**Reception guide robot with touchscreen**

**Who and why**
- For halls, banks and hospitals whose desk staff repeat the same directions all day.
- It greets visitors, answers on screen and by voice, gestures, and leads people to a room.

**Volume and maker**
- 300 a year, in batches.
- Maker: a small service-robot builder.
- The moulding press takes pieces up to 600 x 400 mm. Two people assemble with hand tools.

**Size and screen**
- At most 1,700 mm high and 650 mm wide and deep, arms at rest.
- At most 60 kg.
- 21.5 inch portrait touch display, VESA 100 mount.
- The whole picture lies 700 to 1,400 mm above the floor, for standing and seated users.

**Driving**
- Indoors, level floors; at least 0.8 m/s; turns on the spot.
- Climbs a 1:12 ramp and holds there without power.
- Crosses an 8 mm door sill from rest.
- Detects people and furniture, and never drives over a stair edge.

**Gestures**
- Head turns at least 40° each way. Arms swing forward at least 50° and carry nothing.
- A moving hand pushes a person with at most 20 N.

**Safety**
- Does not fall when pushed with 40 N at the top of the screen, from any side.
- A 40 N pull on a hand breaks nothing.
- One stop button halts wheels, arms and head without software, within 0.6 m from full speed on the level.

**Power and service**
- 9 hours on a charge; full again within 10 hours.
- Uses the existing dock: 42 V, 4 A, contacts 65 and 90 mm above the floor.
- The battery is changed with the robot standing and its main shells in place.
- No cables outside.

The designer's answer:

**What the brief loads**

I plan for 50 kg, or 490 N, with the centre of mass about 0.46 m up and over the wheel axle. Both are estimates until a robot is weighed. The top of the screen comes out near 1.27 m, so the 40 N push is a moment of 51 N m at the floor. On a 1:12 ramp a robot at the 60 kg limit pulls downhill with 49 N. These figures size the base, the brakes and the column.

**Standing up inside a 544 mm circle**

Two driven wheels on one diameter turn the robot on the spot. A tripod would always keep its wheels loaded. But with contacts 217 mm from the centre, its edges lie only 108 mm out, and 490 x 0.108 / 1.27 = 42 N tips it. That leaves only 2 N in hand.

So four 75 mm swivel casters stand at x ±90, y ±149, with the drive wheels at x ±190. Pushed straight back, the robot can lift its front casters at about 25 N, because the sprung wheels carry part of the weight. It then rocks about 8° onto acetal skids 217 mm out and 12 mm above the floor. There the weight acts on an arm of about 155 mm, and 490 x 0.155 / 1.27 = 60 N is needed to go over.

**Keeping the drive wheels on the floor**

Rigid drive wheels between four casters would lose grip in the first dip. Each wheel therefore slides on two 12 mm guides under two springs. A spring of 1.8 mm wire gives about 1.1 N/mm and is compressed 41 mm, so it presses with 44 N. With the wheels' own weight the tyres carry about 240 N.

The wheel drops 7 mm but rises only 1.5 mm, so that each tyre soon acts as an outrigger when the robot heels. The price comes at a sill, where the tyres lift nearly the whole robot.

At an 8 mm sill the front casters carry about 142 N and need 142 x 0.785 = 111 N of push. That is 3.9 N m per 140 mm wheel, against 4 rated, and a friction coefficient of 0.46. The drive wheels then need about 8 N m each, against a peak of 10, and a grip of 0.52.

**Brakes that hold but do not pitch**

Spring-applied brakes of 2 N m in the hub motors hold 2 x 2 / 0.07 = 57 N, above the 49 N of the ramp. On the level they stop 50 kg from 1 m/s in 0.44 m. Their pitching moment is 57 x 0.46 = 26 N m. The casters resist about 250 x 0.129 = 32 N m, so a 3 N m brake would lift the rear ones.

**A column carries, the skin covers**

A load-bearing skirt would be weakened by the service door, a hole about 329 mm wide in its back. Instead, two 25 x 25 x 2 mm steel tubes rise from a welded foot. The push gives 44 N m there, and 44,000 / 2,457 mm³ = 18 MPa.

Below, a 4 mm base plate and a 3 mm deck are joined by six 16 mm posts. The casters hang from 5 mm bridges between them. On top, a bent 4 mm yoke holds both shoulders and the neck. All this sheet is laser-cut S235, which needs no tools at 300 a year.

**Nine hours and a battery that lifts out**

The robot draws about 80 W on average, so nine hours take 720 Wh. Lead-acid at 35 Wh/kg would weigh 21 kg and bring the robot to about 66 kg. Eighty lithium-ion cells of 2.6 Ah would hold 770 Wh, but after 20 % fade that lasts only 7.7 hours. Cells of 3.2 Ah have the same size and make a pack of 37 V and 25.6 Ah, which holds 947 Wh in 4.7 kg.

It stands behind the column, low down. It leaves through the rear door: four door screws, one plug, two strap screws, 125 mm up, then out. Two nickel-plated brass strips at 65 and 90 mm meet the dock.

**Arms that give way**

A motor in the elbow would need wires through the shoulder, and a 42 mm stepper does not fit a forearm 38 mm thick. The elbow is therefore a cork friction hinge, set by hand.

The shoulder lifts about 1.1 kg at 0.2 m, or 2.2 N m. A stepper with a 20:1 gearbox rated 4 N m drives it through a clutch that slips at 3 N m. With the elbow bent, the hand is 369 mm from the shoulder and pushes with at most (3 + 2.2) / 0.369 = 14 N.

A 40 N sideways pull on a straight arm puts 21 N m into the 12 mm C45 shaft, 124 MPa at its outer bearing. The two 6001 bearings take about 680 N each. The 6 mm aluminium spine sees about 76 MPa.

**A head on a hollow neck**

Turning the head takes about 0.2 N m. A servo with 3 N m stall drives it through 40 and 60 teeth, so 4.5 N m can reach the stop pin. The spindle has an 18 mm bore for the face lead and runs in two 6805 bearings. The gear centres stand 0.3 mm wider than standard, so that parts off centre in their screw holes do not bind. The head has about 1° of play.

**Shells for this press**

The base bowl is 544 mm across and the skirt 621 mm high, so neither fits the press. They are thermoformed in ABS with a 3 mm wall, tapered to leave the form, and trimmed on a router. The skirt splits into front and rear.

Torso, head, waist, arms and screen housing fit the press. They need lips, ribs and screw wells, so they are injection-moulded in aluminium tools with draft. The visor is moulded in smoked PC.

**Seeing the floor and the room**

A bought scanner looks out of a 24 mm slot that opens over about 235°. Five short-range sensors ring the base, and a depth camera and a sonar look forward from the skirt. Four cliff sensors look down 222 mm from the centre.

Behind, only two short-range sensors watch, and there is no contact bumper. The front casters touch the floor 129 mm ahead of the centre, so an edge met squarely is seen 93 mm early. The brakes can use that from about 0.45 m/s at most.

**Stop circuit and cables**

The button on the back opens a relay that feeds wheel driver, shoulders and neck, and drops the driver's enable line. The brakes close and the computers stay on. A raised arm has no brake and sinks.

Leads pass the deck in grommets. The power trunk climbs the right tube and the data trunk the left. The arms hold no wires.

**Building it**

The chassis is built up from the base plate, gets its bowl and lid, is closed by the deck, and takes the welded column. Computers, waist, yoke, joints and wiring follow, then the other shells. The screen hangs in two keyholes while its other screws go in, so two people manage without a hoist. The battery, its strap and the service door come last.

**Check against the brief**

The changes asked for below are not yet in the model that follows, and they hold up its release.

- Size: met, 544 x 548 x 1,502 mm.
- Mass: met by estimate, 50 kg.
- Screen: met; VESA 100, picture from about 793 to 1,251 mm.
- Speed and turning: it turns on the spot, and its motors reach 1 m/s against 0.8 asked. In use the speed is missed until the stair sensing below allows 0.8 m/s instead of 0.1.
- Ramp: met; 1.7 N m per wheel to climb at 60 kg, 57 N to hold.
- Sill: to be tested; it depends on tyre grip.
- People and furniture: missed behind, to be tested elsewhere. A rear contact bumper that leaves the charging strips and the docking receiver free must cut the drive, and reversing must be slow enough to stop within its give. Its shape, travel and switches have to be worked out.
- Stair edge: missed at full speed and in reverse. On its cliff sensors alone the robot must keep to 0.1 m/s everywhere. They see an edge 30° askew 192 mm from the centre and a front caster meets it at 157, so only 35 / 0.87 = 40 mm remain; the brakes use 16 mm in the 0.16 s they may take to close, and 4 mm to stop. Behind it has one cliff sensor, which sees an oblique edge too late. For full speed the depth camera must show edges well over 0.6 m ahead of the front casters; the rear needs two more cliff sensors, just outside its casters, which touch 40 mm further back until they swing round. Posts of the rear bridge stand there, so the places of sensors, posts and casters have to be worked out together.
- Head and arms: head met, 45° each way. The arms reach 60° forward of straight down, but only 44° from rest, drawn at 16°; to swing 50° they must rest at 10° or less.
- Hand force: met for a steady push, 14 of 20 N. The first knock of a moving hand has to be measured, and the arm slowed if it exceeds that.
- Push at the screen: missed. Statics gives 60 N straight back, but it rocks first, and that sum leaves out the swing with which it meets the skids. The casters must stand further out, within the 650 mm allowed, until 40 N cannot rock it onto the skids. The cliff sensors must move out with them, and ramps then need more wheel drop.
- Pull on a hand: shaft and spine hold, as C45 yields at about 300 MPa and 5052-H32 at 190. The elbow is prised with 40 x 0.272 = 11 N m, but its disc springs hold it shut only to 230 x 0.018 = 4 N m. Its screw and spigot have to be worked out for the rest; then the elbow hinge is to be tested.
- Stop: missed for a raised arm, which sinks. Each shoulder motor needs a spring-applied brake of 3 / 20 = 0.15 N m, for which room must be found. Wheels: to be tested; 0.44 m on the level plus 0.1 m for each 0.1 s that the brakes take to close, so they have 0.16 s. The head has no brake and coasts to a stop. Down a ramp the robot runs much further. Ramps are therefore marked on its map, and there the controller keeps to 0.2 m/s: it gains 0.13 m/s in the 0.16 s before the brakes close, and 60 kg then stops in 0.04 + 3.3 / 8 = 0.45 m. Brakes a tenth weaker leave under 3 of those 8 N, so this stop must be tested on a ramp.
- Running time: to be tested; 947 / 80 = 11.8 hours when new, and 0.8 x 947 / 80 = 9.5 after 20 % fade. An average above 0.8 x 947 / 9 = 84 W would then miss.
- Charging: met with the robot switched off, 25.6 / 4 = 6.4 hours plus the taper at the end. Left on at 80 W it takes 25.6 / (4 - 80 / 37) = 14 hours, so it must be switched off at its key once docked.
- Battery change and hidden cables: met. The pack, 150 mm wide, needs only the door off. Only the screen's leads, behind it, and the light ring's, under the base, leave the shells, out of sight.
- Press and assembly: press met; the largest moulding is 516 x 316 mm. Assembly stays open: clinch nuts, bushes, bearings and pins need more than hand tools, so the part suppliers must be asked to press them in.

design.py (build123d, millimetres) builds the pieces and their assembly, and ends with product, the parts list, where each made piece names the folder of its shop programs. Its other words: bodies: what moves as one, the first standing still; joins: how the copies of a body hold; joints: a tree, each at 0 in the pose drawn; stops: copies that meet at the end of a range; couples: gears, screws, belts and cables; rolls: how it runs on the floor; springs: their two ends; order: each copy with the way it comes from, and how far; show: about six seconds of the product at work; along: threaded on before the wire is fixed; yearly: how many are made in a year; spec: the ratings, loads, sizes and flows of such a product; drives: what moves each axis; tools: tool points with their payload; harnesses: wires and cables with their ends, holds and runs, cut to length. Part 1 of 5:

FILE: design.py
"""Reception guide robot with a 21.5 inch portrait screen: a sprung two-wheel base, a steel column, two swinging arms and a turning head."""

import math
from bisect import bisect
from collections import namedtuple
from functools import cache
from itertools import accumulate

from build123d import *


# ---------------------------------------------------------------- sizes of the skin
SIDES = (1, -1)  # the robot's left (+x), then its right
WALL, SEAM, BOND = 3, 0.8, 0.1  # shell wall, gap between shells, glue line
LIP, LIP_HEIGHT, LIP_PLAY = (1.65, 2.85), 2.8, 0.15  # moulded halves lap: the lip lies between these depths of the wall
UPRIGHT = Plane((0, 0, 0), x_dir=(0, 0, 1), z_dir=(0, 1, 0))

# Base: a bowl, and a lid whose low front is the floor of the scanner slot
BASE_R, BASE_BOTTOM, BASE_SEAM, BASE_ROUND, BASE_TAPER = 272, 28, 100, 26, 6
SLOT_FLOOR, LID_TOP, LID_ROUND, LID_EDGE = 114, 138, 10, 7
SLOT_APEX, SLOT_SWEEP = -148, 18  # the slot's back wall is a V behind the scanner
RANGER_Z, RANGER_SLOT, RANGER_CUT_D, RANGER_CUT_R = 54, 6, 32, 257
RANGER_ANGLES = (-135, -90, -45, 45, 135)
DOCK_SLOT_Z, DOCK_SLOT, DOCK_SLOT_ANGLE, DOCK_CUT_D, DOCK_CUT_R = 127, 6, 20, 16, 273
CHARGE_PANEL, CHARGE_PANEL_Z, CHARGE_PANEL_T = (196, 68), 88, 2
RING_R, RING_W, RING_H = 241, 8, 11

# Rows of a sculpted body: station, half width, near side, far side, fullness (far, near), widest line
SKIRT = [(139, 267, -267, 267, 2, 0), (160, 262, -263, 261, 2, 0), (222, 241, -245, 238, 2, 0), (317, 214, -223, 207, 2, 0), (433, 192, -203, 177, 2, 0),
         (549, 174, -186, 151, 2, 0), (665, 159, -169, 129, 2, 0), (760, 145, -153, 113, 2, 0)]
GRILLE_Z, GRILLE_RINGS, GRILLE_PITCH, GRILLE_HOLE = 572, 7, 8.2, 4
WINDOW_Z, WINDOW, WINDOW_T = 443, (58, 24), 6
SONAR_Z, KEY_SWITCH_Z, PANEL_HOLE = 735, 585, 16.3
DOOR, DOOR_ROUND, DOOR_GAP = [(168, 225), (128, 560)], 35, 1  # half width and height of the lower and upper corners
VENT_Z, VENT_RINGS = 520, 3
PIPING_Y, PIPING_T, SIDE_PANEL_T = -15, 2.2, 1.6
# Loops on the skirt's sides: half width, height and radius of each corner, from the bottom up
PIPING_OUTER = [(141, 218, 42), (91, 490, 900), (64, 712, 70), (0, 762, 42)]
SIDE_PANEL = [(129, 228, 32), (81, 490, 900), (54, 700, 70), (0, 747, 32)]
PIPING_INNER = [(108, 244, 18), (64, 490, 900), (38, 682, 60), (0, 719, 18)]
SEAM_STRIP, SEAM_STRIP_T = [(10, 142, 0), (10, 540, 0)], 1.8  # backs each seam of the skirt from its hem to the shelf

# Waist: a hip whose top slopes down to the front (height, slope, half width, front, rear, how far the skin faces up), and a cone
HIP = [(761, 0, 145, -153, 113, 10), (772, 3, 143, -152, 111, 12), (783, 7, 141, -151, 109, 18), (792, 10, 137, -148, 107, 35), (798, 11.5, 131, -142, 103, 60),
       (801, 12, 121, -132, 96, 85)]
WAIST = [(765, 119, -129, 95, 2, 0), (805, 107, -110, 88, 2, 0), (850, 94, -93, 80, 2, 0), (895, 85, -81, 74, 2, 0), (945, 79, -73, 69, 2, 0)]
WAIST_TOP, WAIST_OPENING, WAIST_SCREW_X = WAIST[-1][0], (80, 104), 56
WAIST_RIB = (1.5, 7, 8)  # thickness, depth, and how far it reaches into the skirt

# An egg-shaped body: its two ends; its half width, near side and far side, each as (size, station where it is largest, fullness before, fullness after);
# the fullness of its sections (far, near); and the height of its widest line at the start, halfway and at the end
Egg = namedtuple("Egg", "ends width near far fullness middle")
TORSO = Egg((815, 1280), (157, 1150, 1.8, 2.1), (132, 925, 2.2, 2.8), (107, 1165, 1.8, 2.7), (2.3, 3.1), (-7, 23, 53))
SHOULDER_Y, SHOULDER_Z, NECK_Y, NECK_D = 32, 1117, 53, 66
BACK_PANEL, INLAY_T, INLAY_PLAY = [(46, 968, 46), (76, 1080, 400), (104, 1214, 7)], 1.5, 0.6
KEY_HOLE = 3.5  # lets the key through the back panel to the torso's screws
STOP_Z, STOP_CAP_R, STOP_CAP_ROUND, STOP_CAP_H = 1132, 64, 13, 9  # the stop button's cap is a rounded triangle

# Head: it lies along an axis that leans forward, so that its shells part through the neck
HEAD_Z, HEAD_LEAN = 1300, 9
HEAD = Egg((-2, 200), (94, 105, 2.5, 2.5), (112, 62, 2.9, 2.6), (138, 112, 2.1, 2.7), (2.3, 2.7), (0, 0, 0))
VISOR, VISOR_T = [(0, 18, 110), (62, 27, 46), (75, 110, 220), (66, 177, 42), (0, 186, 120)], 1.5
FACE_WINDOW, FACE_WINDOW_Z = (104, 112), 94
MASK_FACE, MASK_T = VISOR_T + BOND / 2, 1  # a black mask behind the smoked visor lets only eyes and mouth shine through
EAR_Y, EAR_Z, EAR_R, EAR_W, EAR_SPAN, EAR_LAMP_HOLE = 5, 98, 40, 11, 30, 3.1
EYE_X, EYE_Z, EYE_R, EYE_W = 31, 107, 12, 6  # the eyes are arches of light, the mouth a crescent
MOUTH_W, MOUTH_Z, MOUTH_SAG = 30, 59, (3, 13)

# Screen: x across, y up its face, z toward the viewer, from the middle of the viewing area
SCREEN_AT, SCREEN_TILT = (0, -156, 1022), 16
PICTURE, SCREEN, SCREEN_ROUND = (268, 476), (316, 516), 16
SCREEN_WALL, BEZEL_FACE, SCREEN_SEAM, SCREEN_KNEE, SCREEN_BACK, BACK_SLOPE = 2.5, 4.5, -9, -17, -31, 26
CAMERA_Y, CAMERA_HOLE, MICROPHONE_X, MICROPHONE_HOLE = 251, 4, (-52, -18, 18, 52), 1.2

# Arms: x along the link from its joint, z outward from the robot's middle
UPPER_ARM_LENGTH, UPPER_ARM_SWING, ELBOW_BEND = 250, 16, 27
UPPER_ARM = Egg((-52, 292), (54, 70, 2.9, 2.6), (31, 90, 2.3, 1.9), (26, 60, 2.3, 2.4), (2.3, 2.3), (176, 234, 254))
FOREARM = Egg((-28, 272), (44, 130, 3, 2.4), (20, 130, 3, 2.4), (18, 130, 3, 2.4), (2.3, 2.3), (209, 199, 187))
UPPER_COVER, FOREARM_COVER = (160, 116, 39), (100, 74, 32)  # middle and half axes of the oval screw covers
ARM_ROOT = [(40, 143), (40.6, 160), (42.2, 173), (45, 184), (45.8, 214)]  # radius and z of the round root that enters the torso
ARM_GAP, ELBOW_HUB_D = 2, 36
# Where the lips run, in degrees round each rim from the egg's far end
LIP_SPANS = {TORSO: [(16, 82), (105, 139), (-82, -16), (-139, -105)], HEAD: [(-152, 152)], UPPER_ARM: [(30, 150), (-150, -30)], FOREARM: [(35, 145), (-145, -35)]}

HEAD_FRAME = Location((0, NECK_Y, HEAD_Z), (HEAD_LEAN, 0, 0))
SCREEN_FRAME = Location(SCREEN_AT, (90 - SCREEN_TILT, 0, 0))
SHOULDERS = [Plane((0, SHOULDER_Y, SHOULDER_Z), x_dir=(0, 0, -1), z_dir=(side, 0, 0)).location for side in SIDES]
UPPER_ARMS = [frame * Rot(Z=-side * UPPER_ARM_SWING) for frame, side in zip(SHOULDERS, SIDES)]
FOREARMS = [frame * Pos(X=UPPER_ARM_LENGTH) * Rot(Z=-side * ELBOW_BEND) for frame, side in zip(UPPER_ARMS, SIDES)]

# ---------------------------------------------------------------- sizes of all that the skin hides


def pairs(*points):
    """Each point and its mirror image across x = 0."""
    return [(side * x, *rest) for x, *rest in points for side in SIDES]


def grid(width, length, centre=(0, 0)):
    return [(centre[0] + a * width / 2, centre[1] + b * length / 2) for b in SIDES for a in SIDES]


def circle(diameter, count, start=0):
    return [(diameter / 2 * math.cos(a), diameter / 2 * math.sin(a)) for a in (math.radians(start + k * 360 / count) for k in range(count))]


CLEARANCE = {3: 3.4, 4: 4.5, 5: 5.5, 6: 6.6, 8: 9}
PITCH, FINE_PITCH = {3: 0.5, 4: 0.7, 5: 0.8, 6: 1, 8: 1.25}, {5: 0.5}
CLINCH_HOLE = {4: 5.4, 6: 8.7}
LEAD_IN, DRAFT, SHUT_OFF, MID_WALL, WELL_FLOOR, WELL_WALL = 0.5, 1.2, 5, 2.2, 2.5, 1.8
SHELL_HOLE, JACK_HOLE, JACK_ROOM = 5, 8.2, 18
PIN_OVERSIZE, PIN_HOLE_UNDERSIZE = 0.01, 0.01  # m6 dowel pins in holes from press-fit reamers
TORSO_WELL, NAPE_WELL, SMALL_WELL, SCREEN_WELL = (10, 5), (9, 5), (7.5, 3.8), (6, CLEARANCE[3])  # screw wells: room for the head, and hole
UP, DOWN, FORWARD, BACKWARD = (0, 0, 1), (0, 0, -1), (0, -1, 0), (0, 1, 0)

# Chassis
PLATE_R, PLATE_T, PLATE_Z = 240, 4, BASE_BOTTOM + WALL
PLATE_TOP = PLATE_Z + PLATE_T
DECK_R, DECK_T, DECK_Z, DECK_LUG_W = 236, 3, 160, 24
DECK_TOP, POST_LENGTH = DECK_Z + DECK_T, DECK_Z - PLATE_TOP
COLUMN_POSTS, REAR_POSTS, POST_D, POST_THREAD = grid(100, 184), pairs((26, 208)), 16, (8, 20)
BOWL_OPENING_R, BOWL_SCREWS, RING_LEAD_HOLE = 204, grid(96, 434) + grid(412, 172), (18, 188)
SKID_Z, SKID_SEAT = 12, 17  # skids under the rim clear a 10 mm sill, and catch the robot when it is rocked
SKID = [(16, SKID_Z, BASE_BOTTOM)], [(9, SKID_Z, SKID_SEAT), (CLEARANCE[4], SKID_SEAT, BASE_BOTTOM)]
CLIFF_R, CLIFF_ANGLES, CLIFF_HOLE, CLIFF_SCREW, CLIFF_EAR_T, CLIFF_H = 222, (-150, -90, -30, 90), 12, (-11, 0), 2.5, 12
CLIFFS = [Rot(Z=angle) * Pos(CLIFF_R, 0, PLATE_TOP) for angle in CLIFF_ANGLES]
LID_SCREWS = grid(244, 164)
LID_OPENING = [(70, -108, 10), (98, -62, 10), (224, -54, 8), (224, 54, 8), (98, 62, 10), (80, 106, 10), (80, 228, 15)]
CEILING_R, CEILING_T, CEILING_LAP, CEILING_SCREWS = 261, 2, 14, pairs((85, -205), (190, -112))
DECK_GROMMETS, GROMMET_HOLE = [(0, -82), *pairs((92, 0), (116, 172))], 36
TIE_MOUNT = (19, 4.6)
WHEEL_D, WHEEL_W, TRACK, WHEEL_WELL = 140, 45, 380, (55, 146)
AXLE_D, AXLE_SLOT, AXLE_FLATS, AXLE_END = 16, 16.06, 14, 114
GUIDE_X, GUIDE_SPAN, GUIDE_D, GUIDE_THREAD, GUIDE_WASHER = 142, 84, 12, (5, 14), (15, 2)
GUIDE_SEAT, SPIGOT_D, SPIGOT_LENGTH = 8, 7.96, 2.5  # each guide is located by a reamed hole in the base plate and one in the deck
WHEEL_GUIDE = [(SPIGOT_D, -SPIGOT_LENGTH, 0), (GUIDE_D, 0, POST_LENGTH), (SPIGOT_D, POST_LENGTH, POST_LENGTH + SPIGOT_LENGTH)], []
GUIDE_GROOVE = (11.5, POST_LENGTH - 4, POST_LENGTH - 2.9)  # DIN 471, 12 x 1: keeps the spring before the deck is on
GUIDE_CLIP_Z = PLATE_TOP + GUIDE_GROOVE[1]
GUIDES = grid(2 * GUIDE_X, GUIDE_SPAN)
CARRIER, CARRIER_ROUND, CARRIER_SADDLE, BUSH_D, BUSH_LENGTH = (36, 112, 40), 5, 54, 16, 25
AXLE_CAP, AXLE_CAP_SCREWS, AXLE_CAP_THREAD, CLAMP_GAP = (36, 44, 8), grid(20, 30), (5, 14), 0.3
DROOP, BUMP, BUFFER = 7, 1.5, (20, 8)  # the short way up makes each tyre an outrigger after one degree of heel
SPRING_D, SPRING_WIRE, SPRING_COILS, SPRING_FREE, SPRING_SEAT = 22, 1.8, 12, 104, (24, 3)
CARRIER_TOP = WHEEL_D / 2 + CARRIER[2] / 2
BUSH_Z = CARRIER_TOP - CARRIER[2] + BUSH_LENGTH  # the two bushes meet here; the upper one stands out and centres the spring
SPRING_FITTED = GUIDE_CLIP_Z - SPRING_SEAT[1] - CARRIER_TOP
CASTER_X, CASTER_Y, CASTER_WELL_D, CASTER_H, CASTER_D, CASTER_W, CASTER_TRAIL = 90, 149, 121, 95, 75, 24, 20  # as far out as they can swivel inside the light ring
CASTERS, CASTER_SCREWS, CASTER_PLATE = grid(2 * CASTER_X, 2 * CASTER_Y), grid(45, 45), (58, 3.2)
BRIDGE, BRIDGE_T, BRIDGE_POSTS, BRIDGE_THREAD = (342, 60), 5, [*pairs((160, 0)), (0, -21), (0, 9)], (6, 14)
BRIDGES = [Rot(Z=angle) * Pos(Y=CASTER_Y) for angle in (0, 180)]  # the rear one also carries the battery, the front one the scanner
BRIDGE_TOP, BRIDGE_POST_LENGTH, BRIDGE_HEAD_ROOM = CASTER_H + BRIDGE_T, CASTER_H - PLATE_TOP, 13
BATTERY, BATTERY_Y, HATCH_PLAY = (150, 72, 190), 154, 4  # 10S8P of 18650 cells of 3.2 Ah; it stands in a hatch of the deck, and lifts out through the service door
TRAY_T, TRAY_LIP, TRAY_WALL = 2, (26, 20), (126, 66)  # width and height of the side lips, and of the walls that line the hatch
STRAP_W, STRAP_END, STRAP_SCREW_X, PAD_LENGTH = 20, 95, 89, 60
PAD_T, PAD_FITTED, STRAP_PAD_T, STRAP_PAD_FITTED = 10, 7, 6, 4  # foam under the battery, and under its strap
BATTERY_Z = BRIDGE_TOP + TRAY_T + PAD_FITTED
STRAP_H, STRAP_SCREWS = BATTERY_Z + BATTERY[2] + STRAP_PAD_FITTED - DECK_TOP, pairs((STRAP_SCREW_X, BATTERY_Y))
LIDAR_Y, LIDAR_Z, LIDAR_D, LIDAR_H, LIDAR_SCREWS = -210, 95, 76, 41, grid(40, 40)
LIDAR_BRACKET_W, LIDAR_BRACKET_SCREWS = 56, pairs((19, 6))

# Column: two square tubes welded to a foot, a shelf, a computer plate and two ears for the waist
TUBE, TUBE_WALL, TUBE_ROUND, TUBE_X, TUBE_Y, TUBE_TOP = 25, 2, 3, 25, -25, 1130
TUBE_FRONT, TUBE_REAR = TUBE_Y - TUBE / 2, TUBE_Y + TUBE / 2
FOOT, FOOT_T = (130, 224), 6
TUBE_Z = DECK_TOP + FOOT_T
COMPUTER, COMPUTER_Z, COMPUTER_SCREWS, COMPUTER_PLATE = (186, 180, 46), 370, grid(200, 140), (216, 160, 4)  # holds a 170 x 170 ITX board
SHELF_Z, SHELF_T, SHELF_REAR = 546, 3, 112
SHELF_TOP = SHELF_Z + SHELF_T
SHELF_OUTLINE, SHELF_GROMMETS = [(156, -45, 8), (166, 0, 60), (158, 40, 8), (88, SHELF_REAR - 10, 8)], pairs((78, -18))
ANDROID_BOARD, ANDROID_AT, ANDROID_SCREWS = (130, 86), (0, 54), grid(120, 76)
FAN, FAN_Z, FAN_SCREWS = (60, 15), 504, grid(50, 50)
SPEAKER_PLATE, SPEAKER_PLATE_Z, SPEAKER_POST, SPEAKER_POSTS = (112, 228, 4), 536, 100, pairs((TUBE_X, 490), (TUBE_X, 638))
SPEAKER_PLATE_Y = TUBE_FRONT - SPEAKER_POST
SPEAKER_D, SPEAKER_SCREWS, DEPTH_CAMERA, DEPTH_SCREWS = 92, grid(82, 82), (72, 26, 42), pairs((22.5, 0))
SKIRT_SCREWS = {"Lower": (262, 45, DECK_TOP, 15.5), "Upper": (610, 24, SHELF_TOP, 7.5)}  # height, distance from the seam, what the bracket stands on, lean of its tab
BRACKET_W, BRACKET_T, BRACKET_TAB, BRACKET_FOOT, BRACKET_SCREWS = 16, 3, (16, 8), 37, [(-19, 0), (-30, 0)]
PANEL_SCREWS = [(PIPING_Y, 275), (14, 655)]
DOOR_SCREWS, DOOR_TAB = pairs((100, 237), (75, 548)), (14, 34, 6)
CONTACT, CONTACT_Z, CONTACT_SCREW_X, CONTACT_SINK, JACK_AT = (66, 13, 3), (65, 90), 24, 6.72, (53, 78)
CONTACT_WALL, CONTACT_BUSH_D, CONTACT_BUSH_LENGTH = CHARGE_PANEL_T + WALL + 1.5 * BOND, 6, 12
CONTACT_BUSH = [(CONTACT_BUSH_D, 0, CONTACT_WALL), (10, CONTACT_WALL, CONTACT_BUSH_LENGTH)], []

# Yoke: a web on the column with a cheek for each shoulder and a top for the neck
YOKE_T, YOKE_BOTTOM, YOKE_TOP, YOKE_STEM, YOKE_TOP_W, YOKE_REAR = 4, 973, 1190, 92, 170, 91
CHEEK_X, CHEEK_R, YOKE_BOLTS = 126, 39, pairs((TUBE_X, 1000), (TUBE_X, 1090))
WEB_REAR = TUBE_REAR + YOKE_T
SLEEVE_D, SLEEVE_WALL, SLEEVE_LENGTH = 10, 1.5, TUBE - TUBE_WALL
CHEST_POSTS, CHEST_POST = pairs((88, 1095), (70, 1150)), 40
MIDRIFF_POSTS, MIDRIFF_POST = pairs((TUBE_X, 954)), 70
BACK_POSTS, BACK_POST = pairs((68, 1087), (72, 1165)), 110
VESA_Y, VESA_SCREWS, VESA_BOX = 35, grid(100, 100), 126  # VESA 100
HANGER_NECK, HANGER_HEAD, KEYHOLE_DROP = 5, 8, 8  # the screen hangs in two keyholes while its upper screws go in
SCREEN_BRACKET_T, BRACKET_CHEEK_X, BRACKET_BASE_Z, BRACKET_FLANGE = 2, 38, (984, 1106), (120, 116)
CHEST_WINDOW, CHEST_WINDOW_Z = (126, 150), 1040
DISPLAY, GLASS, GASKET_T = (292, 496, 12), (284, 492, 2), 3  # the gasket is squeezed by a third
SCREEN_SCREWS, DISPLAY_PROPS = grid(302.4, 460) + grid(302.4, 160), grid(210, 400) + grid(210, 130)
STOP_TRAVEL, STOP_SEAT, STOP_PAD_D, STOP_HOLE, STOP_GUIDE = 4, 5, 40, 23, 22

# Shoulder unit, along z from the robot's middle; turned pieces are steps of (diameter, from, to)
SHOULDER_RANGE, NECK_RANGE, ELBOW_RANGE, OVERRUN = (-15, 60), 45, 90, 5
SHOULDER_UNITS = UPPER_ARMS  # each unit is clocked so that its home switch faces the resting arm
GEARBOX_FACE, GEARBOX, STEPPER, GEARBOX_SCREWS = 98, (36, 35), (42, 40), circle(28, 4)
HOUSING_START, HOUSING_END, SHOULDER_SEAT, FLANGE_T = 104, 182, 143, 6
MOTOR_PLATE = [(55.8, GEARBOX_FACE, HOUSING_START), (39.95, HOUSING_START, HOUSING_START + 2)], [(22.05, GEARBOX_FACE, HOUSING_START + 2)]
SHOULDER_HOUSING = ([(55.8, HOUSING_START, CHEEK_X), (76, CHEEK_X, CHEEK_X + FLANGE_T), (48, CHEEK_X + FLANGE_T, HOUSING_END)],
                    [(40, HOUSING_START, SHOULDER_SEAT - 3), (24, SHOULDER_SEAT - 3, SHOULDER_SEAT), (27.98, SHOULDER_SEAT, HOUSING_END)])  # 28 N7 for 6001 bearings
MOTOR_PLATE_SCREWS, SHOULDER_SCREWS, RETAINER_SCREWS = circle(49, 4, 45), circle(66, 4, 45), circle(38, 4)[1:]
CLUTCH_Z, CLUTCH_SET_SCREWS, SHAFT_START, RETAINER_T = 110, (116, 137), 125, 3
HOME_Z, HOME_BOSS_R = CLUTCH_SET_SCREWS[1], SHOULDER_HOUSING[0][-1][0] / 2
ARM_FLANGE, ARM_SCREWS, SHOULDER_PIN_R, ARM_PIN_D = (189, 197), circle(30, 4, 45), 19, 6
SHOULDER_SHAFT = [(11.98, SHAFT_START, HOUSING_END - 0.2), (16, HOUSING_END - 0.2, ARM_FLANGE[0]), (48, *ARM_FLANGE), (12, ARM_FLANGE[1], ARM_FLANGE[1] + 3)], []
SHOULDER_SPACER = [(27.8, 0, 22.8)], [(24, 0, 22.8)]
SHAFT_FLAT = (1, 15)

SPINE_T, SPINE_PATH = 6, [(-23, 200), (38, 200), (68, 223.5), (150, 223.5), (190, 252), (272, 252)]
SPINE_WIDTHS = [(95, 54), (125, 44)]  # the upper spine narrows between these stations
UPPER_ARM_SCREWS, FOREARM_SCREWS = [(92, 220.5), (126, 220.5), (212, 249)], [(58, 201), (150, 201)]  # station and inner face of the spine
FOREARM_SPINE_Z, FOREARM_SPINE_END, FOREARM_SPINE_W = FOREARM_SCREWS[0][1], 162, (36, 20)
ELBOW_FACE, FRICTION_T, SLIDE_WASHER_T, DISC_SPRINGS_FITTED, END_WASHER_T = 248, 1, 2, 2.4, 3
ELBOW_STACK = list(accumulate((ELBOW_FACE + FRICTION_T + SPINE_T, SLIDE_WASHER_T, DISC_SPRINGS_FITTED, END_WASHER_T)))
ELBOW_HUB = [(ELBOW_HUB_D, FOREARM_SPINE_Z + SPINE_T, ELBOW_FACE), (9.95, ELBOW_FACE, ELBOW_STACK[2])], []
ELBOWS = [frame * Rot(Z=side * ELBOW_RANGE / 2) for frame, side in zip(FOREARMS, SIDES)]
HUB_SCREW_CIRCLE, ELBOW_PIN_R, ELBOW_PIN_DEPTH, ELBOW_THREAD = 24, 13, 10, (6, 12)

# Neck, along z from the yoke's top
NECK = Pos(0, NECK_Y, YOKE_TOP)
NECK_SEAT, NECK_SCREWS, NECK_PIN_R, NECK_PIN_D, PIN_SEAT_Z = -27, circle(56, 4, 45), 20.5, 3, 10
NECK_HOUSING = [(45.9, NECK_SEAT - 3, 0), (NECK_D, 0, FLANGE_T)], [(34.5, NECK_SEAT - 3, NECK_SEAT), (36.98, NECK_SEAT, FLANGE_T)]  # 37 N7 for 6805 bearings
NECK_SPACER = [(36.8, 0, 18.8)], [(33, 0, 18.8)]
MODULE, GEAR_TEETH, PINION_TEETH, BACKLASH, GEAR_Z, GEAR_W, GEAR_TOP = 1, 60, 40, 0.15, 15, 6, 31
CENTRE_ALLOWANCE = 0.3  # keeps the tips off the roots when servo, pinion and housing sit off centre in their holes
SERVO_X = MODULE * (GEAR_TEETH + PINION_TEETH) / 2 + CENTRE_ALLOWANCE
SERVO, SERVO_SCREWS, HORN_SCREWS = (20, 40), grid(10, 50, (0, -10)), circle(14, 4, 45)
NECK_GEAR = [(28.5, FLANGE_T - 0.2, PIN_SEAT_Z), (47, PIN_SEAT_Z, GEAR_Z), (MODULE * (GEAR_TEETH + 2), GEAR_Z, GEAR_Z + GEAR_W),
             (38, GEAR_Z + GEAR_W, GEAR_TOP)], [(25, FLANGE_T - 0.2, GEAR_TOP)]
NECK_PINION = [(MODULE * (PINION_TEETH + 2), 0, GEAR_W)], [(6, 0, GEAR_W)]
SPINDLE_TOP, COLLAR_Z, COLLAR_TOP, SPINDLE_BORE = 118, 74, 126, 18
NECK_SPINDLE = [(24.98, NECK_SEAT - 5, GEAR_TOP), (28, GEAR_TOP, COLLAR_Z - 1), (26.96, COLLAR_Z - 1, SPINDLE_TOP)], [(SPINDLE_BORE, NECK_SEAT - 5, SPINDLE_TOP)]
CIRCLIP_GROOVE = (23.9, NECK_SEAT - 1.4, NECK_SEAT - 0.1)  # DIN 471, 25 x 1.2, which needs a bore of 34.2 to go on
NECK_COLLAR = [(NECK_D, COLLAR_Z, COLLAR_TOP)], [(27, COLLAR_Z, SPINDLE_TOP), (SPINDLE_BORE, SPINDLE_TOP, COLLAR_TOP)]
SPINDLE_FLATS, SPINDLE_FLAT_W, COLLAR_SCREWS = [(11.8, 26), (12.8, 81)], 8, grid(34, 34)  # distance from the axis and height of each flat
HEAD_FRAME_T, HEAD_FRAME_W, FACE_PLANE, FACE_PLATE = 3, 52, -53.5, [(26, 40, 0), (48, 46, 5), (70, 70, 8), (70, 120, 8), (38, 170, 8)]
FACE_SCREWS, NAPE_POSTS, NAPE_POST, LIGHT_PIPE_START = pairs((62, 82), (30, 160)), pairs((30, 60)), 120, 73

# Circuit boards: size, mounting holes, and the place under their standoffs
BOARD_T, BOARD_ROUND, BOARD_HOLE = 1.6, 3, 3.2
Board = namedtuple("Board", "size holes place")
BOARDS = {
    "Power board": Board((160, 100), grid(150, 90) + [(-24, -4)], Pos(-165, 15, DECK_TOP) * Rot(Z=-90)),
    "Base board": Board((90, 80), grid(80, 70), Pos(128, 100, DECK_TOP)),
    "Motion board": Board((90, 92), grid(82, 82), Location((0, WEB_REAR, 1020), (-90, 0, 180))),
    "Face board": Board((96, 104), grid(84, 80, (0, 4)), HEAD_FRAME * Location((0, FACE_PLANE - HEAD_FRAME_T, 94), (90, 0, 0))),
}
DRIVER, DRIVER_Y, DRIVER_SCREWS = (150, 90, 31), -164, grid(140, 60)  # two-channel hub motor driver


# ---------------------------------------------------------------- sculpted bodies


def section(x, y0, y1, z0, z1, n, mid, slope):
    """The outline across X at x: y0 to y1 wide at height mid, z0 to z1 high. n: 2 an ellipse, 3 full, 6 nearly square; (above, below) if they differ. Both halves lean in from mid by slope, the draft."""
    y, half, edges = (y0 + y1) / 2, (y1 - y0) / 2, []
    for high, power in zip((z1 - mid, z0 - mid), n if isinstance(n, tuple) else (n, n)):
        if abs(high) < 1e-6:
            edges.append(Edge.make_line((x, y1, mid), (x, y0, mid)))
            continue
        lean = min(slope * abs(high), 0.6 * half)
        turns = [k * math.pi / 400 for k in range(401)]
        rise = [abs(math.sin(t)) ** (2 / power) if 0 < k < 400 else 0 for k, t in enumerate(turns)]
        fine = [Vector(x, y + (half - lean * r) * math.copysign(abs(math.cos(t)) ** (2 / power), math.cos(t)), mid + high * r) for t, r in zip(turns, rise)]
        run = [0, *accumulate((b - a).length for a, b in zip(fine, fine[1:]))]
        spots = [(bisect(run, s := run[-1] * k / 12) - 1, s) for k in range(1, 12)]
        points = [fine[0], *(fine[i] + (fine[i + 1] - fine[i]) * ((s - run[i]) / (run[i + 1] - run[i])) for i, s in spots), fine[-1]]
        ways = [Vector(0, -lean, way * high).normalized() * (run[-1] / 12) for way in (1, -1)]
        edges.append(Edge.make_spline(points, ways, parameters=list(range(13)), scale=False))
    return Wire(edges)


def even(rows):
    """Rows at even steps, on curves that pass through the given ones and never overshoot them: a loft through uneven sections bulges."""
    flat = [(*r[:5], *(r[5] if isinstance(r[5], tuple) else (r[5], r[5])), r[6]) for r in rows]
    steps = [math.hypot(b[0] - a[0], max(abs(v - u) for u, v in zip(a[1:5], b[1:5]))) for a, b in zip(flat, flat[1:])]
    rates = [[(v - u) / h for u, v in zip(a, b)] for a, b, h in zip(flat, flat[1:], steps)]
    slopes = [rates[0], *([2 * p * q / (p + q) if p * q > 0 else 0 for p, q in zip(a, b)] for a, b in zip(rates, rates[1:])), rates[-1]]
    out, count = [], min(max(round(sum(steps) / 15), 20), 40)
    for i in range(count):
        s, k = i * sum(steps) / (count - 1), 0
        while k < len(steps) - 1 and s > steps[k]:
            s, k = s - steps[k], k + 1
        t, h = s / steps[k], steps[k]
        r = [(1 + 2 * t) * (1 - t) ** 2 * a + t * (1 - t) ** 2 * h * p + t * t * (3 - 2 * t) * b + t * t * (t - 1) * h * q for a, b, p,
             q in zip(flat[k], flat[k + 1], slopes[k], slopes[k + 1])]
        out.append((*r[:5], (r[5], r[6]), r[7]))
    return out


def column_body(rows, inset=0, past=1):
    """A smooth upright solid through the rows. With an inset: the room inside that wall, which runs past both ends."""
    inner = []
    for k, (z, half, front, rear, n, mid) in enumerate(rows):
        below, above = rows[max(k - 1, 0)], rows[min(k + 1, len(rows) - 1)]
        side, near, far = (inset * math.hypot(1, (above[i] - below[i]) / (above[0] - below[0])) for i in (1, 2, 3))
        inner.append((z, side - half, half - side, front + near, rear - far, n, mid))
    if inset:
        for end, neighbour in ((0, 1), (-1, -2)):
            share = past / abs(inner[end][0] - inner[neighbour][0])
            inner[end] = tuple(a + share * (a - b) for a, b in zip(inner[end], inner[neighbour]))
    return Solid.make_loft([UPRIGHT * section(*row, 0) for row in even(inner)])


def widest_line(egg, x):
    t = (x - egg.ends[0]) / (egg.ends[1] - egg.ends[0])
    start, half, end = egg.middle
    return start * (1 - t) * (1 - 2 * t) + 4 * half * t * (1 - t) + end * t * (2 * t - 1)


def egg_body(egg, inset=0, at=Plane.XY, sections=34, tip=0.05):
    """The egg's solid, or the room inside a wall of that inset; both halves have draft from the widest line."""
    start, end = egg.ends[0] + inset, egg.ends[1] - inset

    def sizes(x):
        for size, widest, before, after in (egg.width, egg.near, egg.far):
            share, power = ((widest - x) / (widest - start), before) if x < widest else ((x - widest) / (end - widest), after)
            yield (size - inset) * (1 - share**power) ** (1 / power)

    fine = [(x, *sizes(x)) for x in (start + (end - start) * (1 - math.cos(k * math.pi / 4000)) / 2 for k in range(1, 4000))]
    fine = [row for row in fine if row[1] > tip * egg.width[0] and min(row[2:]) > 1.2]
    run = [0, *accumulate(math.hypot(b[0] - a[0], 1.5 * max(abs(v - u) for u, v in zip(a[1:], b[1:]))) for a, b in zip(fine, fine[1:]))]
    rows = [fine[min(bisect(run, run[-1] * k / (sections - 1)), len(fine)) - 1] for k in range(sections)]
    wires = []
    for before, (x, half, near, far), after in zip(rows[:1] + rows, rows, rows[1:] + rows[-1:]):
        steep, mid = min(math.hypot(1, (after[1] - before[1]) / (after[0] - before[0])), 4), widest_line(egg, x)
        wires.append(at * section(x, -half, half, mid - near, mid + far, egg.fullness, mid, steep * math.tan(math.radians(DRAFT))))
    return Solid.make_loft(wires)


def beyond(egg, side, inset=SEAM / 2, at=Plane.XY, reach=300, past=60):
    """All that lies past the rim of the egg's half shell on that side; the rim stands inset from the widest line."""
    first, last = egg.ends[0] - past, egg.ends[1] + past
    a, half, b = (Vector(x, -reach, widest_line(egg, x) + side * inset) for x in (first, (first + last) / 2, last))
    control, deep = half * 2 - (a + b) / 2, Vector(0, 0, -side * reach)
    top = Edge.make_bezier(a, control, b) if (control - half).length > 1e-6 else Edge.make_line(a, b)
    rim = Wire([top, Edge.make_line(b, b + deep), Edge.make_line(b + deep, a + deep), Edge.make_line(a + deep, a)])
    return Solid.extrude(at * Face(rim), at.y_dir * 2 * reach)


def rim_bands(egg, outer, inner, at, more=0):
    """Walls along the pull, between two depths under the egg's widest line, wherever its lip runs and so many degrees more."""
    size, widest, *powers = egg.width

    def point(degrees, inset):
        along, aside = math.cos(math.radians(degrees)), math.sin(math.radians(degrees))
        power = powers[along > 0]
        full = (abs(along) ** power + abs(aside) ** power) ** (1 / power)
        return Vector(widest + (abs(egg.ends[along > 0] - widest) - inset) * along / full, (size - inset) * aside / full, min(egg.middle) - 10)

    bands = []
    for first, last in LIP_SPANS[egg]:
        count = (last - first) // 4
        a, b = ([point(first - more + (last - first + 2 * more) * k / count, inset) for k in range(count + 1)] for inset in (outer, inner))
        outline = Wire([Edge.make_spline(a), Edge.make_line(a[-1], b[-1]), Edge.make_spline(b[::-1]), Edge.make_line(b[0], a[0])])
        bands.append(Solid.extrude(at * Face(outline), at.z_dir * (max(egg.middle) - min(egg.middle) + 20)))
    return bands


def lips(egg, at=Plane.XY):
    """They stand on the rim of the near half, close the seam and keep the far half flush."""
    return [(band & beyond(egg, -1, SEAM / 2 + 0.3, at)) - beyond(egg, -1, SEAM / 2 - LIP_HEIGHT, at) for band in rim_bands(egg, *LIP, at)]


def rebates(egg, at=Plane.XY, extra=0):
    """The room for the lips in the far half."""
    return [band & beyond(egg, 1, LIP_HEIGHT - SEAM / 2 + BOND + extra, at) for band in rim_bands(egg, LIP[0] - LIP_PLAY - extra, 2 * WALL, at, 0.5 + extra)]


def rounded(corners):
    """A polygon with a radius of its own at each corner (x, y, radius)."""
    ring, arcs = [(Vector(x, y), r) for x, y, r in corners], []
    for (before, _), (corner, r), (after, _) in zip(ring[-1:] + ring, ring, ring[1:] + ring):
        back, on = (before - corner).normalized(), (after - corner).normalized()
        half = math.acos(back.dot(on)) / 2
        arcs.append((corner + back * (r / math.tan(half)), corner + (back + on).normalized() * (r / math.sin(half) - r), corner + on * (r / math.tan(half))) if r else (corner,))
    with BuildSketch() as outline:
        with BuildLine():
            for arc, following in zip(arcs, arcs[1:] + arcs):
                if len(arc) > 1:
                    ThreePointArc(*arc)
                Line(arc[-1], following[0])
        make_face()
    return outline.sketch


def loop(corners):
    """A rounded outline, symmetric about its y axis, from the corners of one side."""
    return rounded(corners + [(-x, y, r) for x, y, r in corners[::-1] if x])


def strip(path, thickness, inside=1):
    """The side view of sheet that is bent along this centre line, with an inside radius of so many thicknesses."""
    points = [Vector(*point) for point in path]
    ways = [(b - a).normalized() for a, b in zip(points, points[1:])]
    sides = {1: [], -1: []}
    for point, before, after in zip(points, ways[:1] + ways, ways + ways[-1:]):
        across, turn = Vector(0, 0, 1).cross(before + after) / (1 + before.dot(after)), before.cross(after).Z
        for side, corners in sides.items():
            corner = point + across * (side * thickness / 2)
            corners.append((corner.X, corner.Y, 0 if abs(turn) < 1e-9 else thickness * (inside if side * turn > 0 else inside + 1)))
    return rounded(sides[-1] + sides[1][::-1])


def hat(span, height, length, thickness):
    """The side view of a bridge with two feet on y = 0; height is that of its underside."""
    low, high = thickness / 2, height + thickness / 2
    return strip([(-length / 2, low), (-span / 2, low), (-span / 2, high), (span / 2, high), (span / 2, low), (length / 2, low)], thickness)


def facing(point, way):
    return Plane(point, z_dir=way).location


def spots(points, z=0, frames=(Location(),), down=False):
    """A place at each point of each frame, at height z, looking up or down."""
    return [frame * Pos(x, y, z) * Rot(X=180 * down) for frame in frames for x, y in points]


def across(points, y, way):
    """A place at each point (x, z) of the upright plane at y."""
    return [facing((x, y, z), way) for x, z in points]


def holes(points, diameter):
    """Round holes in the sketch that is being built."""
    with Locations(*points):
        Circle(diameter / 2, mode=Mode.SUBTRACT)


def drilled(places, diameter, depth, above=1):
    """Holes into the part that is being built, each against its place's z."""
    with Locations(*[place * Pos(Z=(above - depth) / 2) for place in places]):
        Cylinder(diameter / 2, depth + above, mode=Mode.SUBTRACT)


def tapped(places, size, depth):
    """Blind threads, drilled three pitches deeper."""
    drilled(places, size, depth)
    drilled(places, size - PITCH[size], depth + 3 * PITCH[size])


Drilling = namedtuple("Drilling", "kind places diameter depth")  # kind: clear, reamed, tapped (through), fine (tapped through) or blind (tapped)


def drill_jig(drillings):
    for kind, places, diameter, depth in drillings:
        (tapped if kind == "blind" else drilled)(places, diameter, depth)


def turned_side(steps, outward, lead_in=LEAD_IN):
    """The line (radius, z) of a row of turned steps, with a lead-in on every edge that stands out."""
    line = []
    for k, (diameter, start, end) in enumerate(steps):
        cuts = [lead_in * (not 0 <= n < len(steps) or outward * (diameter - steps[n][0]) > 2.5 * lead_in) for n in (k - 1, k + 1)]
        r = diameter / 2
        line += [(r - outward * cuts[0], start), (r, start + cuts[0]), (r, end - cuts[1]), (r - outward * cuts[1], end)]
    return list(dict.fromkeys(line))


def turned(sizes):
    """The half section of a turned piece."""
    outside, inside = sizes
    bore = turned_side(inside, -1) or [(0, outside[0][1]), (0, outside[-1][2])]
    with BuildSketch(Plane.XZ) as half:
        Polygon(*turned_side(outside, 1), *bore[::-1], align=None)
    return half.sketch


def gear_outline(teeth):
    """Involute teeth of 20 degrees, the first on +x."""
    pitch = MODULE * teeth / 2
    base, root, tip = pitch * math.cos(math.radians(20)), pitch - 1.25 * MODULE, pitch + MODULE

    def flank(tooth, side, r):
        roll = [math.tan(a) - a for a in (math.acos(min(base / radius, 1)) for radius in (pitch, r))]
        angle = 2 * math.pi * tooth / teeth + side * ((math.pi * MODULE / 2 - BACKLASH) / (2 * pitch) + roll[0] - roll[1])
        return Vector(r * math.cos(angle), r * math.sin(angle))

    edges = []
    for k in range(teeth):
        edges += [Edge.make_three_point_arc(*(flank(k, -1, r) for r in (root, pitch, tip))), Edge.make_line(flank(k, -1, tip), flank(k, 1, tip)),
                  Edge.make_three_point_arc(*(flank(k, 1, r) for r in (tip, pitch, root))), Edge.make_line(flank(k, 1, root), flank(k + 1, -1, root))]
    return Face(Wire(edges))


def taper(radius, start, length, draft=DRAFT):
    """A cone along z that widens by the draft from its start."""
    return Solid.make_cone(radius, radius + length * math.tan(math.radians(draft)), length, Plane.XY.offset(start))


def screw_wells(skin, places, head, hole):
    """Cups that take a screw's head from the outside of a shell down to a floor at each place."""
    for place in places:
        add(place * taper(head / 2 + WELL_WALL, 0, 60) & skin(MID_WALL))
        add(place * taper(head / 2, WELL_FLOOR, 60), mode=Mode.SUBTRACT)
    drilled([place * Pos(Z=WELL_FLOOR) for place in places], hole, WELL_FLOOR + 1)


def prism(outline, plane, depth):
    with BuildPart() as solid:
        extrude(plane * outline, depth, dir=plane.z_dir)
    return solid.part


def on_skin(solid, start, way):
    """The place where a line from inside leaves the solid: z along the normal, x level."""
    point, normal = max(solid.find_intersection_points(Axis(start, way)), key=lambda hit: hit[0].dot(Vector(way)))
    return Plane(point, x_dir=Vector(0, 0, 1).cross(normal), z_dir=normal).location


def base_radius(z):
    return BASE_R - abs(z - BASE_SEAM) * math.tan(math.radians(BASE_TAPER))


def base_drum(z0, z1, inset):
    """The base's tapered side between two heights."""
    heights = [z0, BASE_SEAM, z1] if z0 < BASE_SEAM < z1 else [z0, z1]
    with BuildPart() as drum:
        with BuildSketch(Plane.XZ):
            Polygon((0, z0), *[(base_radius(z) - inset, z) for z in heights], (0, z1), align=None)
        revolve(axis=Axis.Z)
    return drum.part


@cache
def bowl_body(inset=0):
    with BuildPart() as bowl:
        add(base_drum(BASE_BOTTOM + inset, BASE_SEAM - SEAM / 2, inset))
        fillet(bowl.edges().sort_by(Axis.Z)[0], BASE_ROUND - inset)
    return bowl.part


def slot_wedge(apex):
    """The scanner's fan, seen from above."""
    reach = BASE_R + 30
    end = apex + reach * math.tan(math.radians(SLOT_SWEEP))
    with BuildSketch() as wedge:
        Polygon((0, apex), (-reach, end), (-reach, -reach), (reach, -reach), (reach, end), align=None)
        fillet(wedge.vertices().sort_by_distance((0, apex, 0))[0], 60)
    return wedge.sketch


@cache
def lid_body(inset=0):
    rim = BASE_SEAM + SEAM / 2
    with BuildPart() as floor:
        add(base_drum(rim, SLOT_FLOOR - inset, inset))
        fillet(floor.edges().sort_by(Axis.Z)[-1], LID_ROUND - inset)
    with BuildPart() as lid:
        add(base_drum(rim, LID_TOP - inset, inset + 0.3))
        loft([Pos(Z=rim - 1) * slot_wedge(SLOT_APEX - 2 + inset), Pos(Z=LID_TOP + 1) * slot_wedge(SLOT_APEX + 2 + inset)], mode=Mode.SUBTRACT)
        fillet(lid.faces().sort_by(Axis.Z)[-1].edges(), LID_EDGE - inset)
        add(floor.part)
    return lid.part


@cache
def skirt_body(inset=0):
    return column_body(SKIRT, inset, past=6)


@cache
def waist_cone(inset=0):
    with BuildPart() as cone:
        add(column_body(WAIST, inset, past=2))
        if inset:
            split(bisect_by=Plane.XY.offset(WAIST_TOP - inset), keep=Keep.BOTTOM)
    return cone.part


@cache
def waist_body(inset=0):
    rings = []
    for z, slope, half, front, rear, rise in HIP:
        inward, down = inset * math.cos(math.radians(rise)), inset * math.sin(math.radians(rise))
        rings.append(Location((0, 0, z - down), (slope, 0, 0)) * (UPRIGHT * section(0, inward - half, half - inward, front + inward, rear - inward, 2, 0, 0)))
    with BuildPart() as waist:
        add(Solid.make_loft(rings))
        add(waist_cone(inset))
    return waist.part


@cache
def torso_body(inset=0):
    return egg_body(TORSO, inset, UPRIGHT)


@cache
def head_body(inset=0):
    return egg_body(HEAD, inset, UPRIGHT)


@cache
def upper_arm_body(inset=0):
    return egg_body(UPPER_ARM, inset, sections=44)


@cache
def forearm_body(inset=0):
    return egg_body(FOREARM, inset, sections=44)


def arm_root(inset=0, past=0):
    (r0, z0), *flare, (r1, z1) = [(r - inset, z) for r, z in ARM_ROOT]
    with BuildPart() as root:
        with BuildSketch(Plane.XZ):
            with BuildLine():
                ThreePointArc(*flare)
                Polyline(flare[-1], (r1, z1), (0, z1), (0, z0 - past), (r0, z0 - past), flare[0])
            make_face()
        revolve(axis=Axis.Z)
    return root.part


def patch(skin, outer, inner, cutter):
    """The layer of a skin between two depths, as far as it lies in the cutter."""
    with BuildPart() as layer:
        add(cutter)
        add(skin(outer), mode=Mode.INTERSECT)
        add(skin(inner), mode=Mode.SUBTRACT)
    return layer.part


def recess(skin, depth, cutter):
    with BuildPart() as room:
        add(cutter)
        add(skin(depth), mode=Mode.SUBTRACT)
    return room.part


def oval(sizes, grow=0):
    """An oval of four arcs."""
    middle, long, short = sizes
    tip = 0.55 * short
    flank = ((long - tip) ** 2 + short**2 - tip**2) / (2 * (short - tip))
    way = Vector(long - tip, flank - short).normalized()
    x, y = long - tip + (tip + grow) * way.X, (tip + grow) * way.Y
    with BuildSketch() as outline:
        with BuildLine():
            for side in SIDES:
                ThreePointArc((middle - x, side * y), (middle, side * (short + grow)), (middle + x, side * y))
                ThreePointArc((middle + side * x, y), (middle + side * (long + grow), 0), (middle + side * x, -y))
        make_face()
    return outline.sketch


def side_plane(side):
    return Plane((0, PIPING_Y, 0), x_dir=(0, side, 0), z_dir=(side, 0, 0))


FRONT, REAR = Plane.XZ, Plane((0, 0, 0), x_dir=(-1, 0, 0), z_dir=(0, 1, 0))

# ---------------------------------------------------------------- places on the skin
SKIRT_FIXINGS = {level: [on_skin(skirt_body(WALL), (0, half * y, z), (side, 0, 0)) for half in (-1, 1) for side in SIDES] for level, (z, y, *_) in SKIRT_SCREWS.items()}
SKIRT_BRACKETS = {level: [Plane((place.position.X, place.position.Y, SKIRT_SCREWS[level][2]), x_dir=place.x_axis.direction.cross(Vector(UP))).location for place in places]
                  for level, places in SKIRT_FIXINGS.items()}
PANEL_FIXINGS = [on_skin(skirt_body(), (0, y, z), (side, 0, 0)) for y, z in PANEL_SCREWS for side in SIDES]
PANEL_LIFT = PIPING_T + 3 * BOND
DOOR_FIXINGS = [on_skin(skirt_body(), (x, 0, z), BACKWARD) * Rot(Z=180 * (z < VENT_Z)) for x, z in DOOR_SCREWS]
SONAR_PLACE = on_skin(skirt_body(), (0, 0, SONAR_Z), FORWARD)
KEY_PLACE = on_skin(skirt_body(), (0, 0, KEY_SWITCH_Z), BACKWARD)
WINDOW_Y = on_skin(skirt_body(), (0, 0, WINDOW_Z), FORWARD).position.Y + 1
STOP_PLACE = on_skin(torso_body(), (0, SHOULDER_Y, STOP_Z), BACKWARD) * Pos(Z=-STOP_SEAT)
EAR_LAMPS = [on_skin(head_body(WALL), (0, EAR_Y + EAR_R - EAR_W / 2, EAR_Z), (side, 0, 0)) for side in SIDES]
CONTACTS = [Location((0, base_radius(z) + BOND + CHARGE_PANEL_T, z), (-90 - BASE_TAPER, 0, 0)) for z in CONTACT_Z]
CONTACT_R = BASE_R + CHARGE_PANEL_T - 1
CONTACT_HOLES = [Pos(Z=-CONTACT_R) * Rot(Y=side * math.degrees(CONTACT_SCREW_X / CONTACT_R)) * Pos(Z=CONTACT_R + CONTACT[2]) for side in SIDES]
CONTACT_SCREWS = [contact * hole for contact in CONTACTS for hole in CONTACT_HOLES]
JACK_PLACE = Rot(Z=-math.degrees(JACK_AT[0] / BASE_R)) * Location((0, base_radius(JACK_AT[1]) + BOND + CHARGE_PANEL_T, JACK_AT[1]), (-90 - BASE_TAPER, 0, 0))

# ---------------------------------------------------------------- shells of the base and the skirt


def skirt_props(z):
    """Eight level places round the inside of the skirt, each looking outward."""
    places = [on_skin(skirt_body(WALL), (0, 0, z), (x, y, 0)) for x, y in circle(2, 8, 22.5)]
    return [Plane(place.position, x_dir=place.x_axis.direction, z_dir=place.x_axis.direction.cross(Vector(UP))).location for place in places]


def running_gear_wells():
    with BuildSketch() as wells:
        with Locations(*pairs((TRACK / 2, 0))):
            RectangleRounded(*WHEEL_WELL, 8)
        with Locations(*CASTERS):
            Circle(CASTER_WELL_D / 2)
    return wells.sketch


def bowl_opening():
    with BuildSketch() as opening:
        Circle(BOWL_OPENING_R)
        with Locations(*REAR_POSTS):
            Circle(POST_D / 2 + 1)
        add(running_gear_wells())
    return opening.sketch


def charge_drillings(jack):
    return [Drilling("clear", CONTACT_SCREWS, CONTACT_BUSH_D + BOND, 12), Drilling("clear", [JACK_PLACE], jack, 12)]


def bowl_drillings():
    return [Drilling("clear", spots(BOWL_SCREWS, BASE_BOTTOM, down=True), SHELL_HOLE, 2 * WALL),
            Drilling("clear", spots(BRIDGE_POSTS[:2], BASE_BOTTOM, BRIDGES, down=True), BRIDGE_HEAD_ROOM, 2 * WALL),
            Drilling("clear", spots(flat(CLIFFS), BASE_BOTTOM, down=True), CLIFF_HOLE + 2, 2 * WALL), *charge_drillings(JACK_ROOM)]


def make_base_bowl():
    with BuildPart() as bowl:
        add(bowl_body())
        add(bowl_body(WALL), mode=Mode.SUBTRACT)
        extrude(bowl_opening(), PLATE_TOP, dir=UP, mode=Mode.SUBTRACT)
        with Locations(*[Rot(Z=angle) * Pos(RANGER_CUT_R, 0, RANGER_Z) for angle in RANGER_ANGLES]):
            Cylinder(RANGER_CUT_D / 2, RANGER_SLOT, mode=Mode.SUBTRACT)
        drill_jig(bowl_drillings())
    return bowl.part


def lid_openings():
    with BuildSketch() as openings:
        add(loop(LID_OPENING))
        with Locations((0, LIDAR_Y)):
            Circle(LIDAR_D / 2 + 3)
    return openings.sketch


def make_base_lid():
    with BuildPart() as lid:
        add(lid_body())
        add(lid_body(WALL), mode=Mode.SUBTRACT)
        extrude(lid_openings(), LID_TOP + 1, dir=UP, mode=Mode.SUBTRACT)
        drilled(spots(LID_SCREWS, LID_TOP), SHELL_HOLE, 2 * WALL)
        with BuildSketch(Plane.XY.offset(DOCK_SLOT_Z)):
            SlotArc(Edge.make_circle(DOCK_CUT_R, start_angle=90 - DOCK_SLOT_ANGLE, end_angle=90 + DOCK_SLOT_ANGLE), DOCK_CUT_D)
        extrude(amount=DOCK_SLOT / 2, both=True, mode=Mode.SUBTRACT)
    return lid.part


def base_side(inset):
    return base_drum(BASE_BOTTOM, LID_TOP + 10, inset)


def make_charge_panel():
    with BuildPart() as panel:
        add(patch(base_side, -BOND - CHARGE_PANEL_T, -2 * BOND, prism(loop([(CHARGE_PANEL[0] / 2, CHARGE_PANEL_Z - side * CHARGE_PANEL[1] / 2, 0) for side in SIDES]), REAR, 300)))
        drill_jig(charge_drillings(JACK_HOLE))
    return panel.part


def make_charging_strip():
    length, width, thickness = CONTACT
    with BuildPart() as contact:
        with BuildSketch(Location((0, 0, -CONTACT_R), (0, -math.degrees(length / CONTACT_R) / 2, 0)) * Plane.YZ.location):
            with Locations((0, CONTACT_R + thickness / 2)):
                Rectangle(width, thickness)
        revolve(axis=Axis((0, 0, -CONTACT_R), BACKWARD), revolution_arc=math.degrees(length / CONTACT_R))
        with Locations(*CONTACT_HOLES):
            CounterSinkHole(CLEARANCE[3] / 2, CONTACT_SINK / 2, counter_sink_angle=90)
    return contact.part


def make_slot_ceiling():
    with BuildPart() as ceiling:
        with BuildSketch():
            Circle(CEILING_R)
            add(slot_wedge(SLOT_APEX + CEILING_LAP), mode=Mode.INTERSECT)
            holes(CEILING_SCREWS, SMALL_WELL[1])
        extrude(amount=CEILING_T)
    return ceiling.part


def grille(z, rings):
    """Rings of 6, 12, 18 ... holes round a middle one."""
    return [(x, z + y) for ring in range(rings + 1) for x, y in circle(2 * ring * GRILLE_PITCH, max(6 * ring, 1), 90)]


def window_outline(play=0):
    with BuildSketch() as outline:
        SlotOverall(WINDOW[0] + 2 * play, WINDOW[1] + 2 * play)
    return outline.sketch


def door_outline(play=0):
    return loop([(x + play, z + way * play, DOOR_ROUND + play) for (x, z), way in zip(DOOR, (-1, 1))])


def skirt_drillings(half):
    """The holes that are drilled square to the front (-1) or rear (1) skirt."""
    screws = [place * Pos(Z=WALL) for places in SKIRT_FIXINGS.values() for place in places]
    return [Drilling("clear", [place for place in places if half * place.position.Y > 0], diameter, 3 * WALL)
            for places, diameter in ((screws, SHELL_HOLE), (PANEL_FIXINGS, 6), ([SONAR_PLACE, KEY_PLACE], PANEL_HOLE))]


def skirt_half(half):
    with BuildPart() as skirt:
        add(skirt_body())
        add(skirt_body(WALL), mode=Mode.SUBTRACT)
        split(bisect_by=(REAR if half > 0 else FRONT).offset(SEAM / 2))
        drill_jig(skirt_drillings(half))
    return skirt.part


def make_skirt_front():
    with BuildPart() as skirt:
        add(skirt_half(-1))
        with BuildSketch(FRONT.offset(140)):
            with Locations(*grille(GRILLE_Z, GRILLE_RINGS)):
                Circle(GRILLE_HOLE / 2)
            with Locations((0, WINDOW_Z)):
                add(window_outline(BOND))
        extrude(amount=80, mode=Mode.SUBTRACT)
    return skirt.part


def make_skirt_rear():
    with BuildPart() as skirt:
        add(skirt_half(1))
        add(prism(door_outline(DOOR_GAP), REAR, 300), mode=Mode.SUBTRACT)
    return skirt.part


def seam_strip(side):
    """Bonded inside the front skirt; the rear skirt lies on it."""
    return patch(skirt_body, WALL + BOND, WALL + BOND + SEAM_STRIP_T, Pos(Y=-PIPING_Y) * prism(loop(SEAM_STRIP), side_plane(side), 300))


def make_left_seam_strip():
    return seam_strip(1)


def make_right_seam_strip():
    return seam_strip(-1)


def make_service_door():
    with BuildPart() as door:
        add(patch(skirt_body, 0, WALL, prism(door_outline(), REAR, 300)))
        with BuildSketch(REAR.offset(130)):
            with Locations(*grille(VENT_Z, VENT_RINGS)):
                Circle(GRILLE_HOLE / 2)
        extrude(amount=50, mode=Mode.SUBTRACT)
        drilled(DOOR_FIXINGS, CLEARANCE[3], 2 * WALL)
    return door.part


def make_door_tab():
    """Bonded inside the skirt; its crown follows the wall."""
    width, length, thickness = DOOR_TAB
    with BuildPart() as tab:
        with BuildSketch(Plane.XZ.offset(width / 2)):
            with BuildLine():
                ThreePointArc((-width / 2, -0.15), (0, 0), (width / 2, -0.15))
                Polyline((width / 2, -0.15), (width / 2, -thickness), (-width / 2, -thickness), (-width / 2, -0.15))
            make_face()
        extrude(amount=length, dir=BACKWARD)
        drilled([Location()], 2.3, thickness + 1)
    return tab.part


def make_sensor_window():
    with BuildPart() as window:
        extrude(window_outline(), WINDOW_T)
    return window.part


def piping(side):
    with BuildPart() as frame:
        add(patch(skirt_body, -PIPING_T - 2 * BOND, -2 * BOND, prism(loop(PIPING_OUTER) - loop(PIPING_INNER), side_plane(side), 300)))
    return frame.part


def side_panel(side):
    with BuildPart() as panel:
        add(patch(skirt_body, -PANEL_LIFT - SIDE_PANEL_T, -PANEL_LIFT, prism(loop(SIDE_PANEL), side_plane(side), 300)))
        drilled(PANEL_FIXINGS, CLEARANCE[3], 1, above=10)
    return panel.part


def make_left_piping():
    return piping(1)


def make_right_piping():
    return piping(-1)


def make_left_side_panel():
    return side_panel(1)


def make_right_side_panel():
    return side_panel(-1)


# ---------------------------------------------------------------- shells of the waist, torso, head and screen


def waist_rib():
    """Stands inside the hip, and reaches down to locate the skirt's top."""
    thickness, depth, reach = WAIST_RIB
    with BuildPart() as rib:
        for height, grow in ((-reach, 0), (70, 1.4)):
            with BuildSketch(Plane.XZ.offset(-height)):
                Rectangle(thickness + grow, 2 * depth + 2 * grow)
        loft()
        with BuildSketch(Plane.YZ):
            Polygon((-reach - 1, -1.3), (1.5, -0.3), (1.5, depth + 1), (-reach - 1, depth + 1), align=None)
        extrude(amount=thickness, both=True, mode=Mode.SUBTRACT)
    return rib.part


def make_waist():
    with BuildPart() as waist:
        add(waist_body())
        add(waist_body(WALL), mode=Mode.SUBTRACT)
        for place in skirt_props(SKIRT[-1][0]):
            rib = place * waist_rib()
            add([rib & waist_body(MID_WALL), rib & place * Solid.make_box(20, 20, 20, Plane((-10, -18.5, -10)))])
        with BuildSketch(Plane.XY.offset(WAIST_TOP + 1)):
            with Locations((0, -5)):
                RectangleRounded(*WAIST_OPENING, 14)
            with Locations(*pairs((WAIST_SCREW_X, TUBE_Y))):
                Circle(SHELL_HOLE / 2)
        extrude(amount=-WALL - 2, mode=Mode.SUBTRACT)
    return waist.part


def notch(diameter, place, length, half):
    """A round opening on the parting of two shells, drawn out toward the rim of this half; it runs along the place's z."""
    with BuildPart() as opening:
        with BuildSketch(Plane(place[0], x_dir=(0, -half, 0), z_dir=place[1])):
            with BuildLine():
                arc = CenterArc((0, 0), diameter / 2, 90 + SHUT_OFF, 180 - 2 * SHUT_OFF)
                Polyline(arc @ 1, arc @ 1 + (arc % 1) * diameter, arc @ 0 - (arc % 0) * diameter, arc @ 0)
            make_face()
        extrude(amount=length)
    return opening.part


def torso_openings(half, extra=0):
    arms = [notch(2 * (ARM_ROOT[0][0] + ARM_GAP + extra), ((side * CHEEK_X, SHOULDER_Y, SHOULDER_Z), (side, 0, 0)), 35, half) for side in SIDES]
    return [*arms, notch(NECK_D + 2 * (ARM_GAP + extra), ((0, NECK_Y, TORSO.ends[1] - 20), UP), 25, half), waist_cone(-1 - extra)]
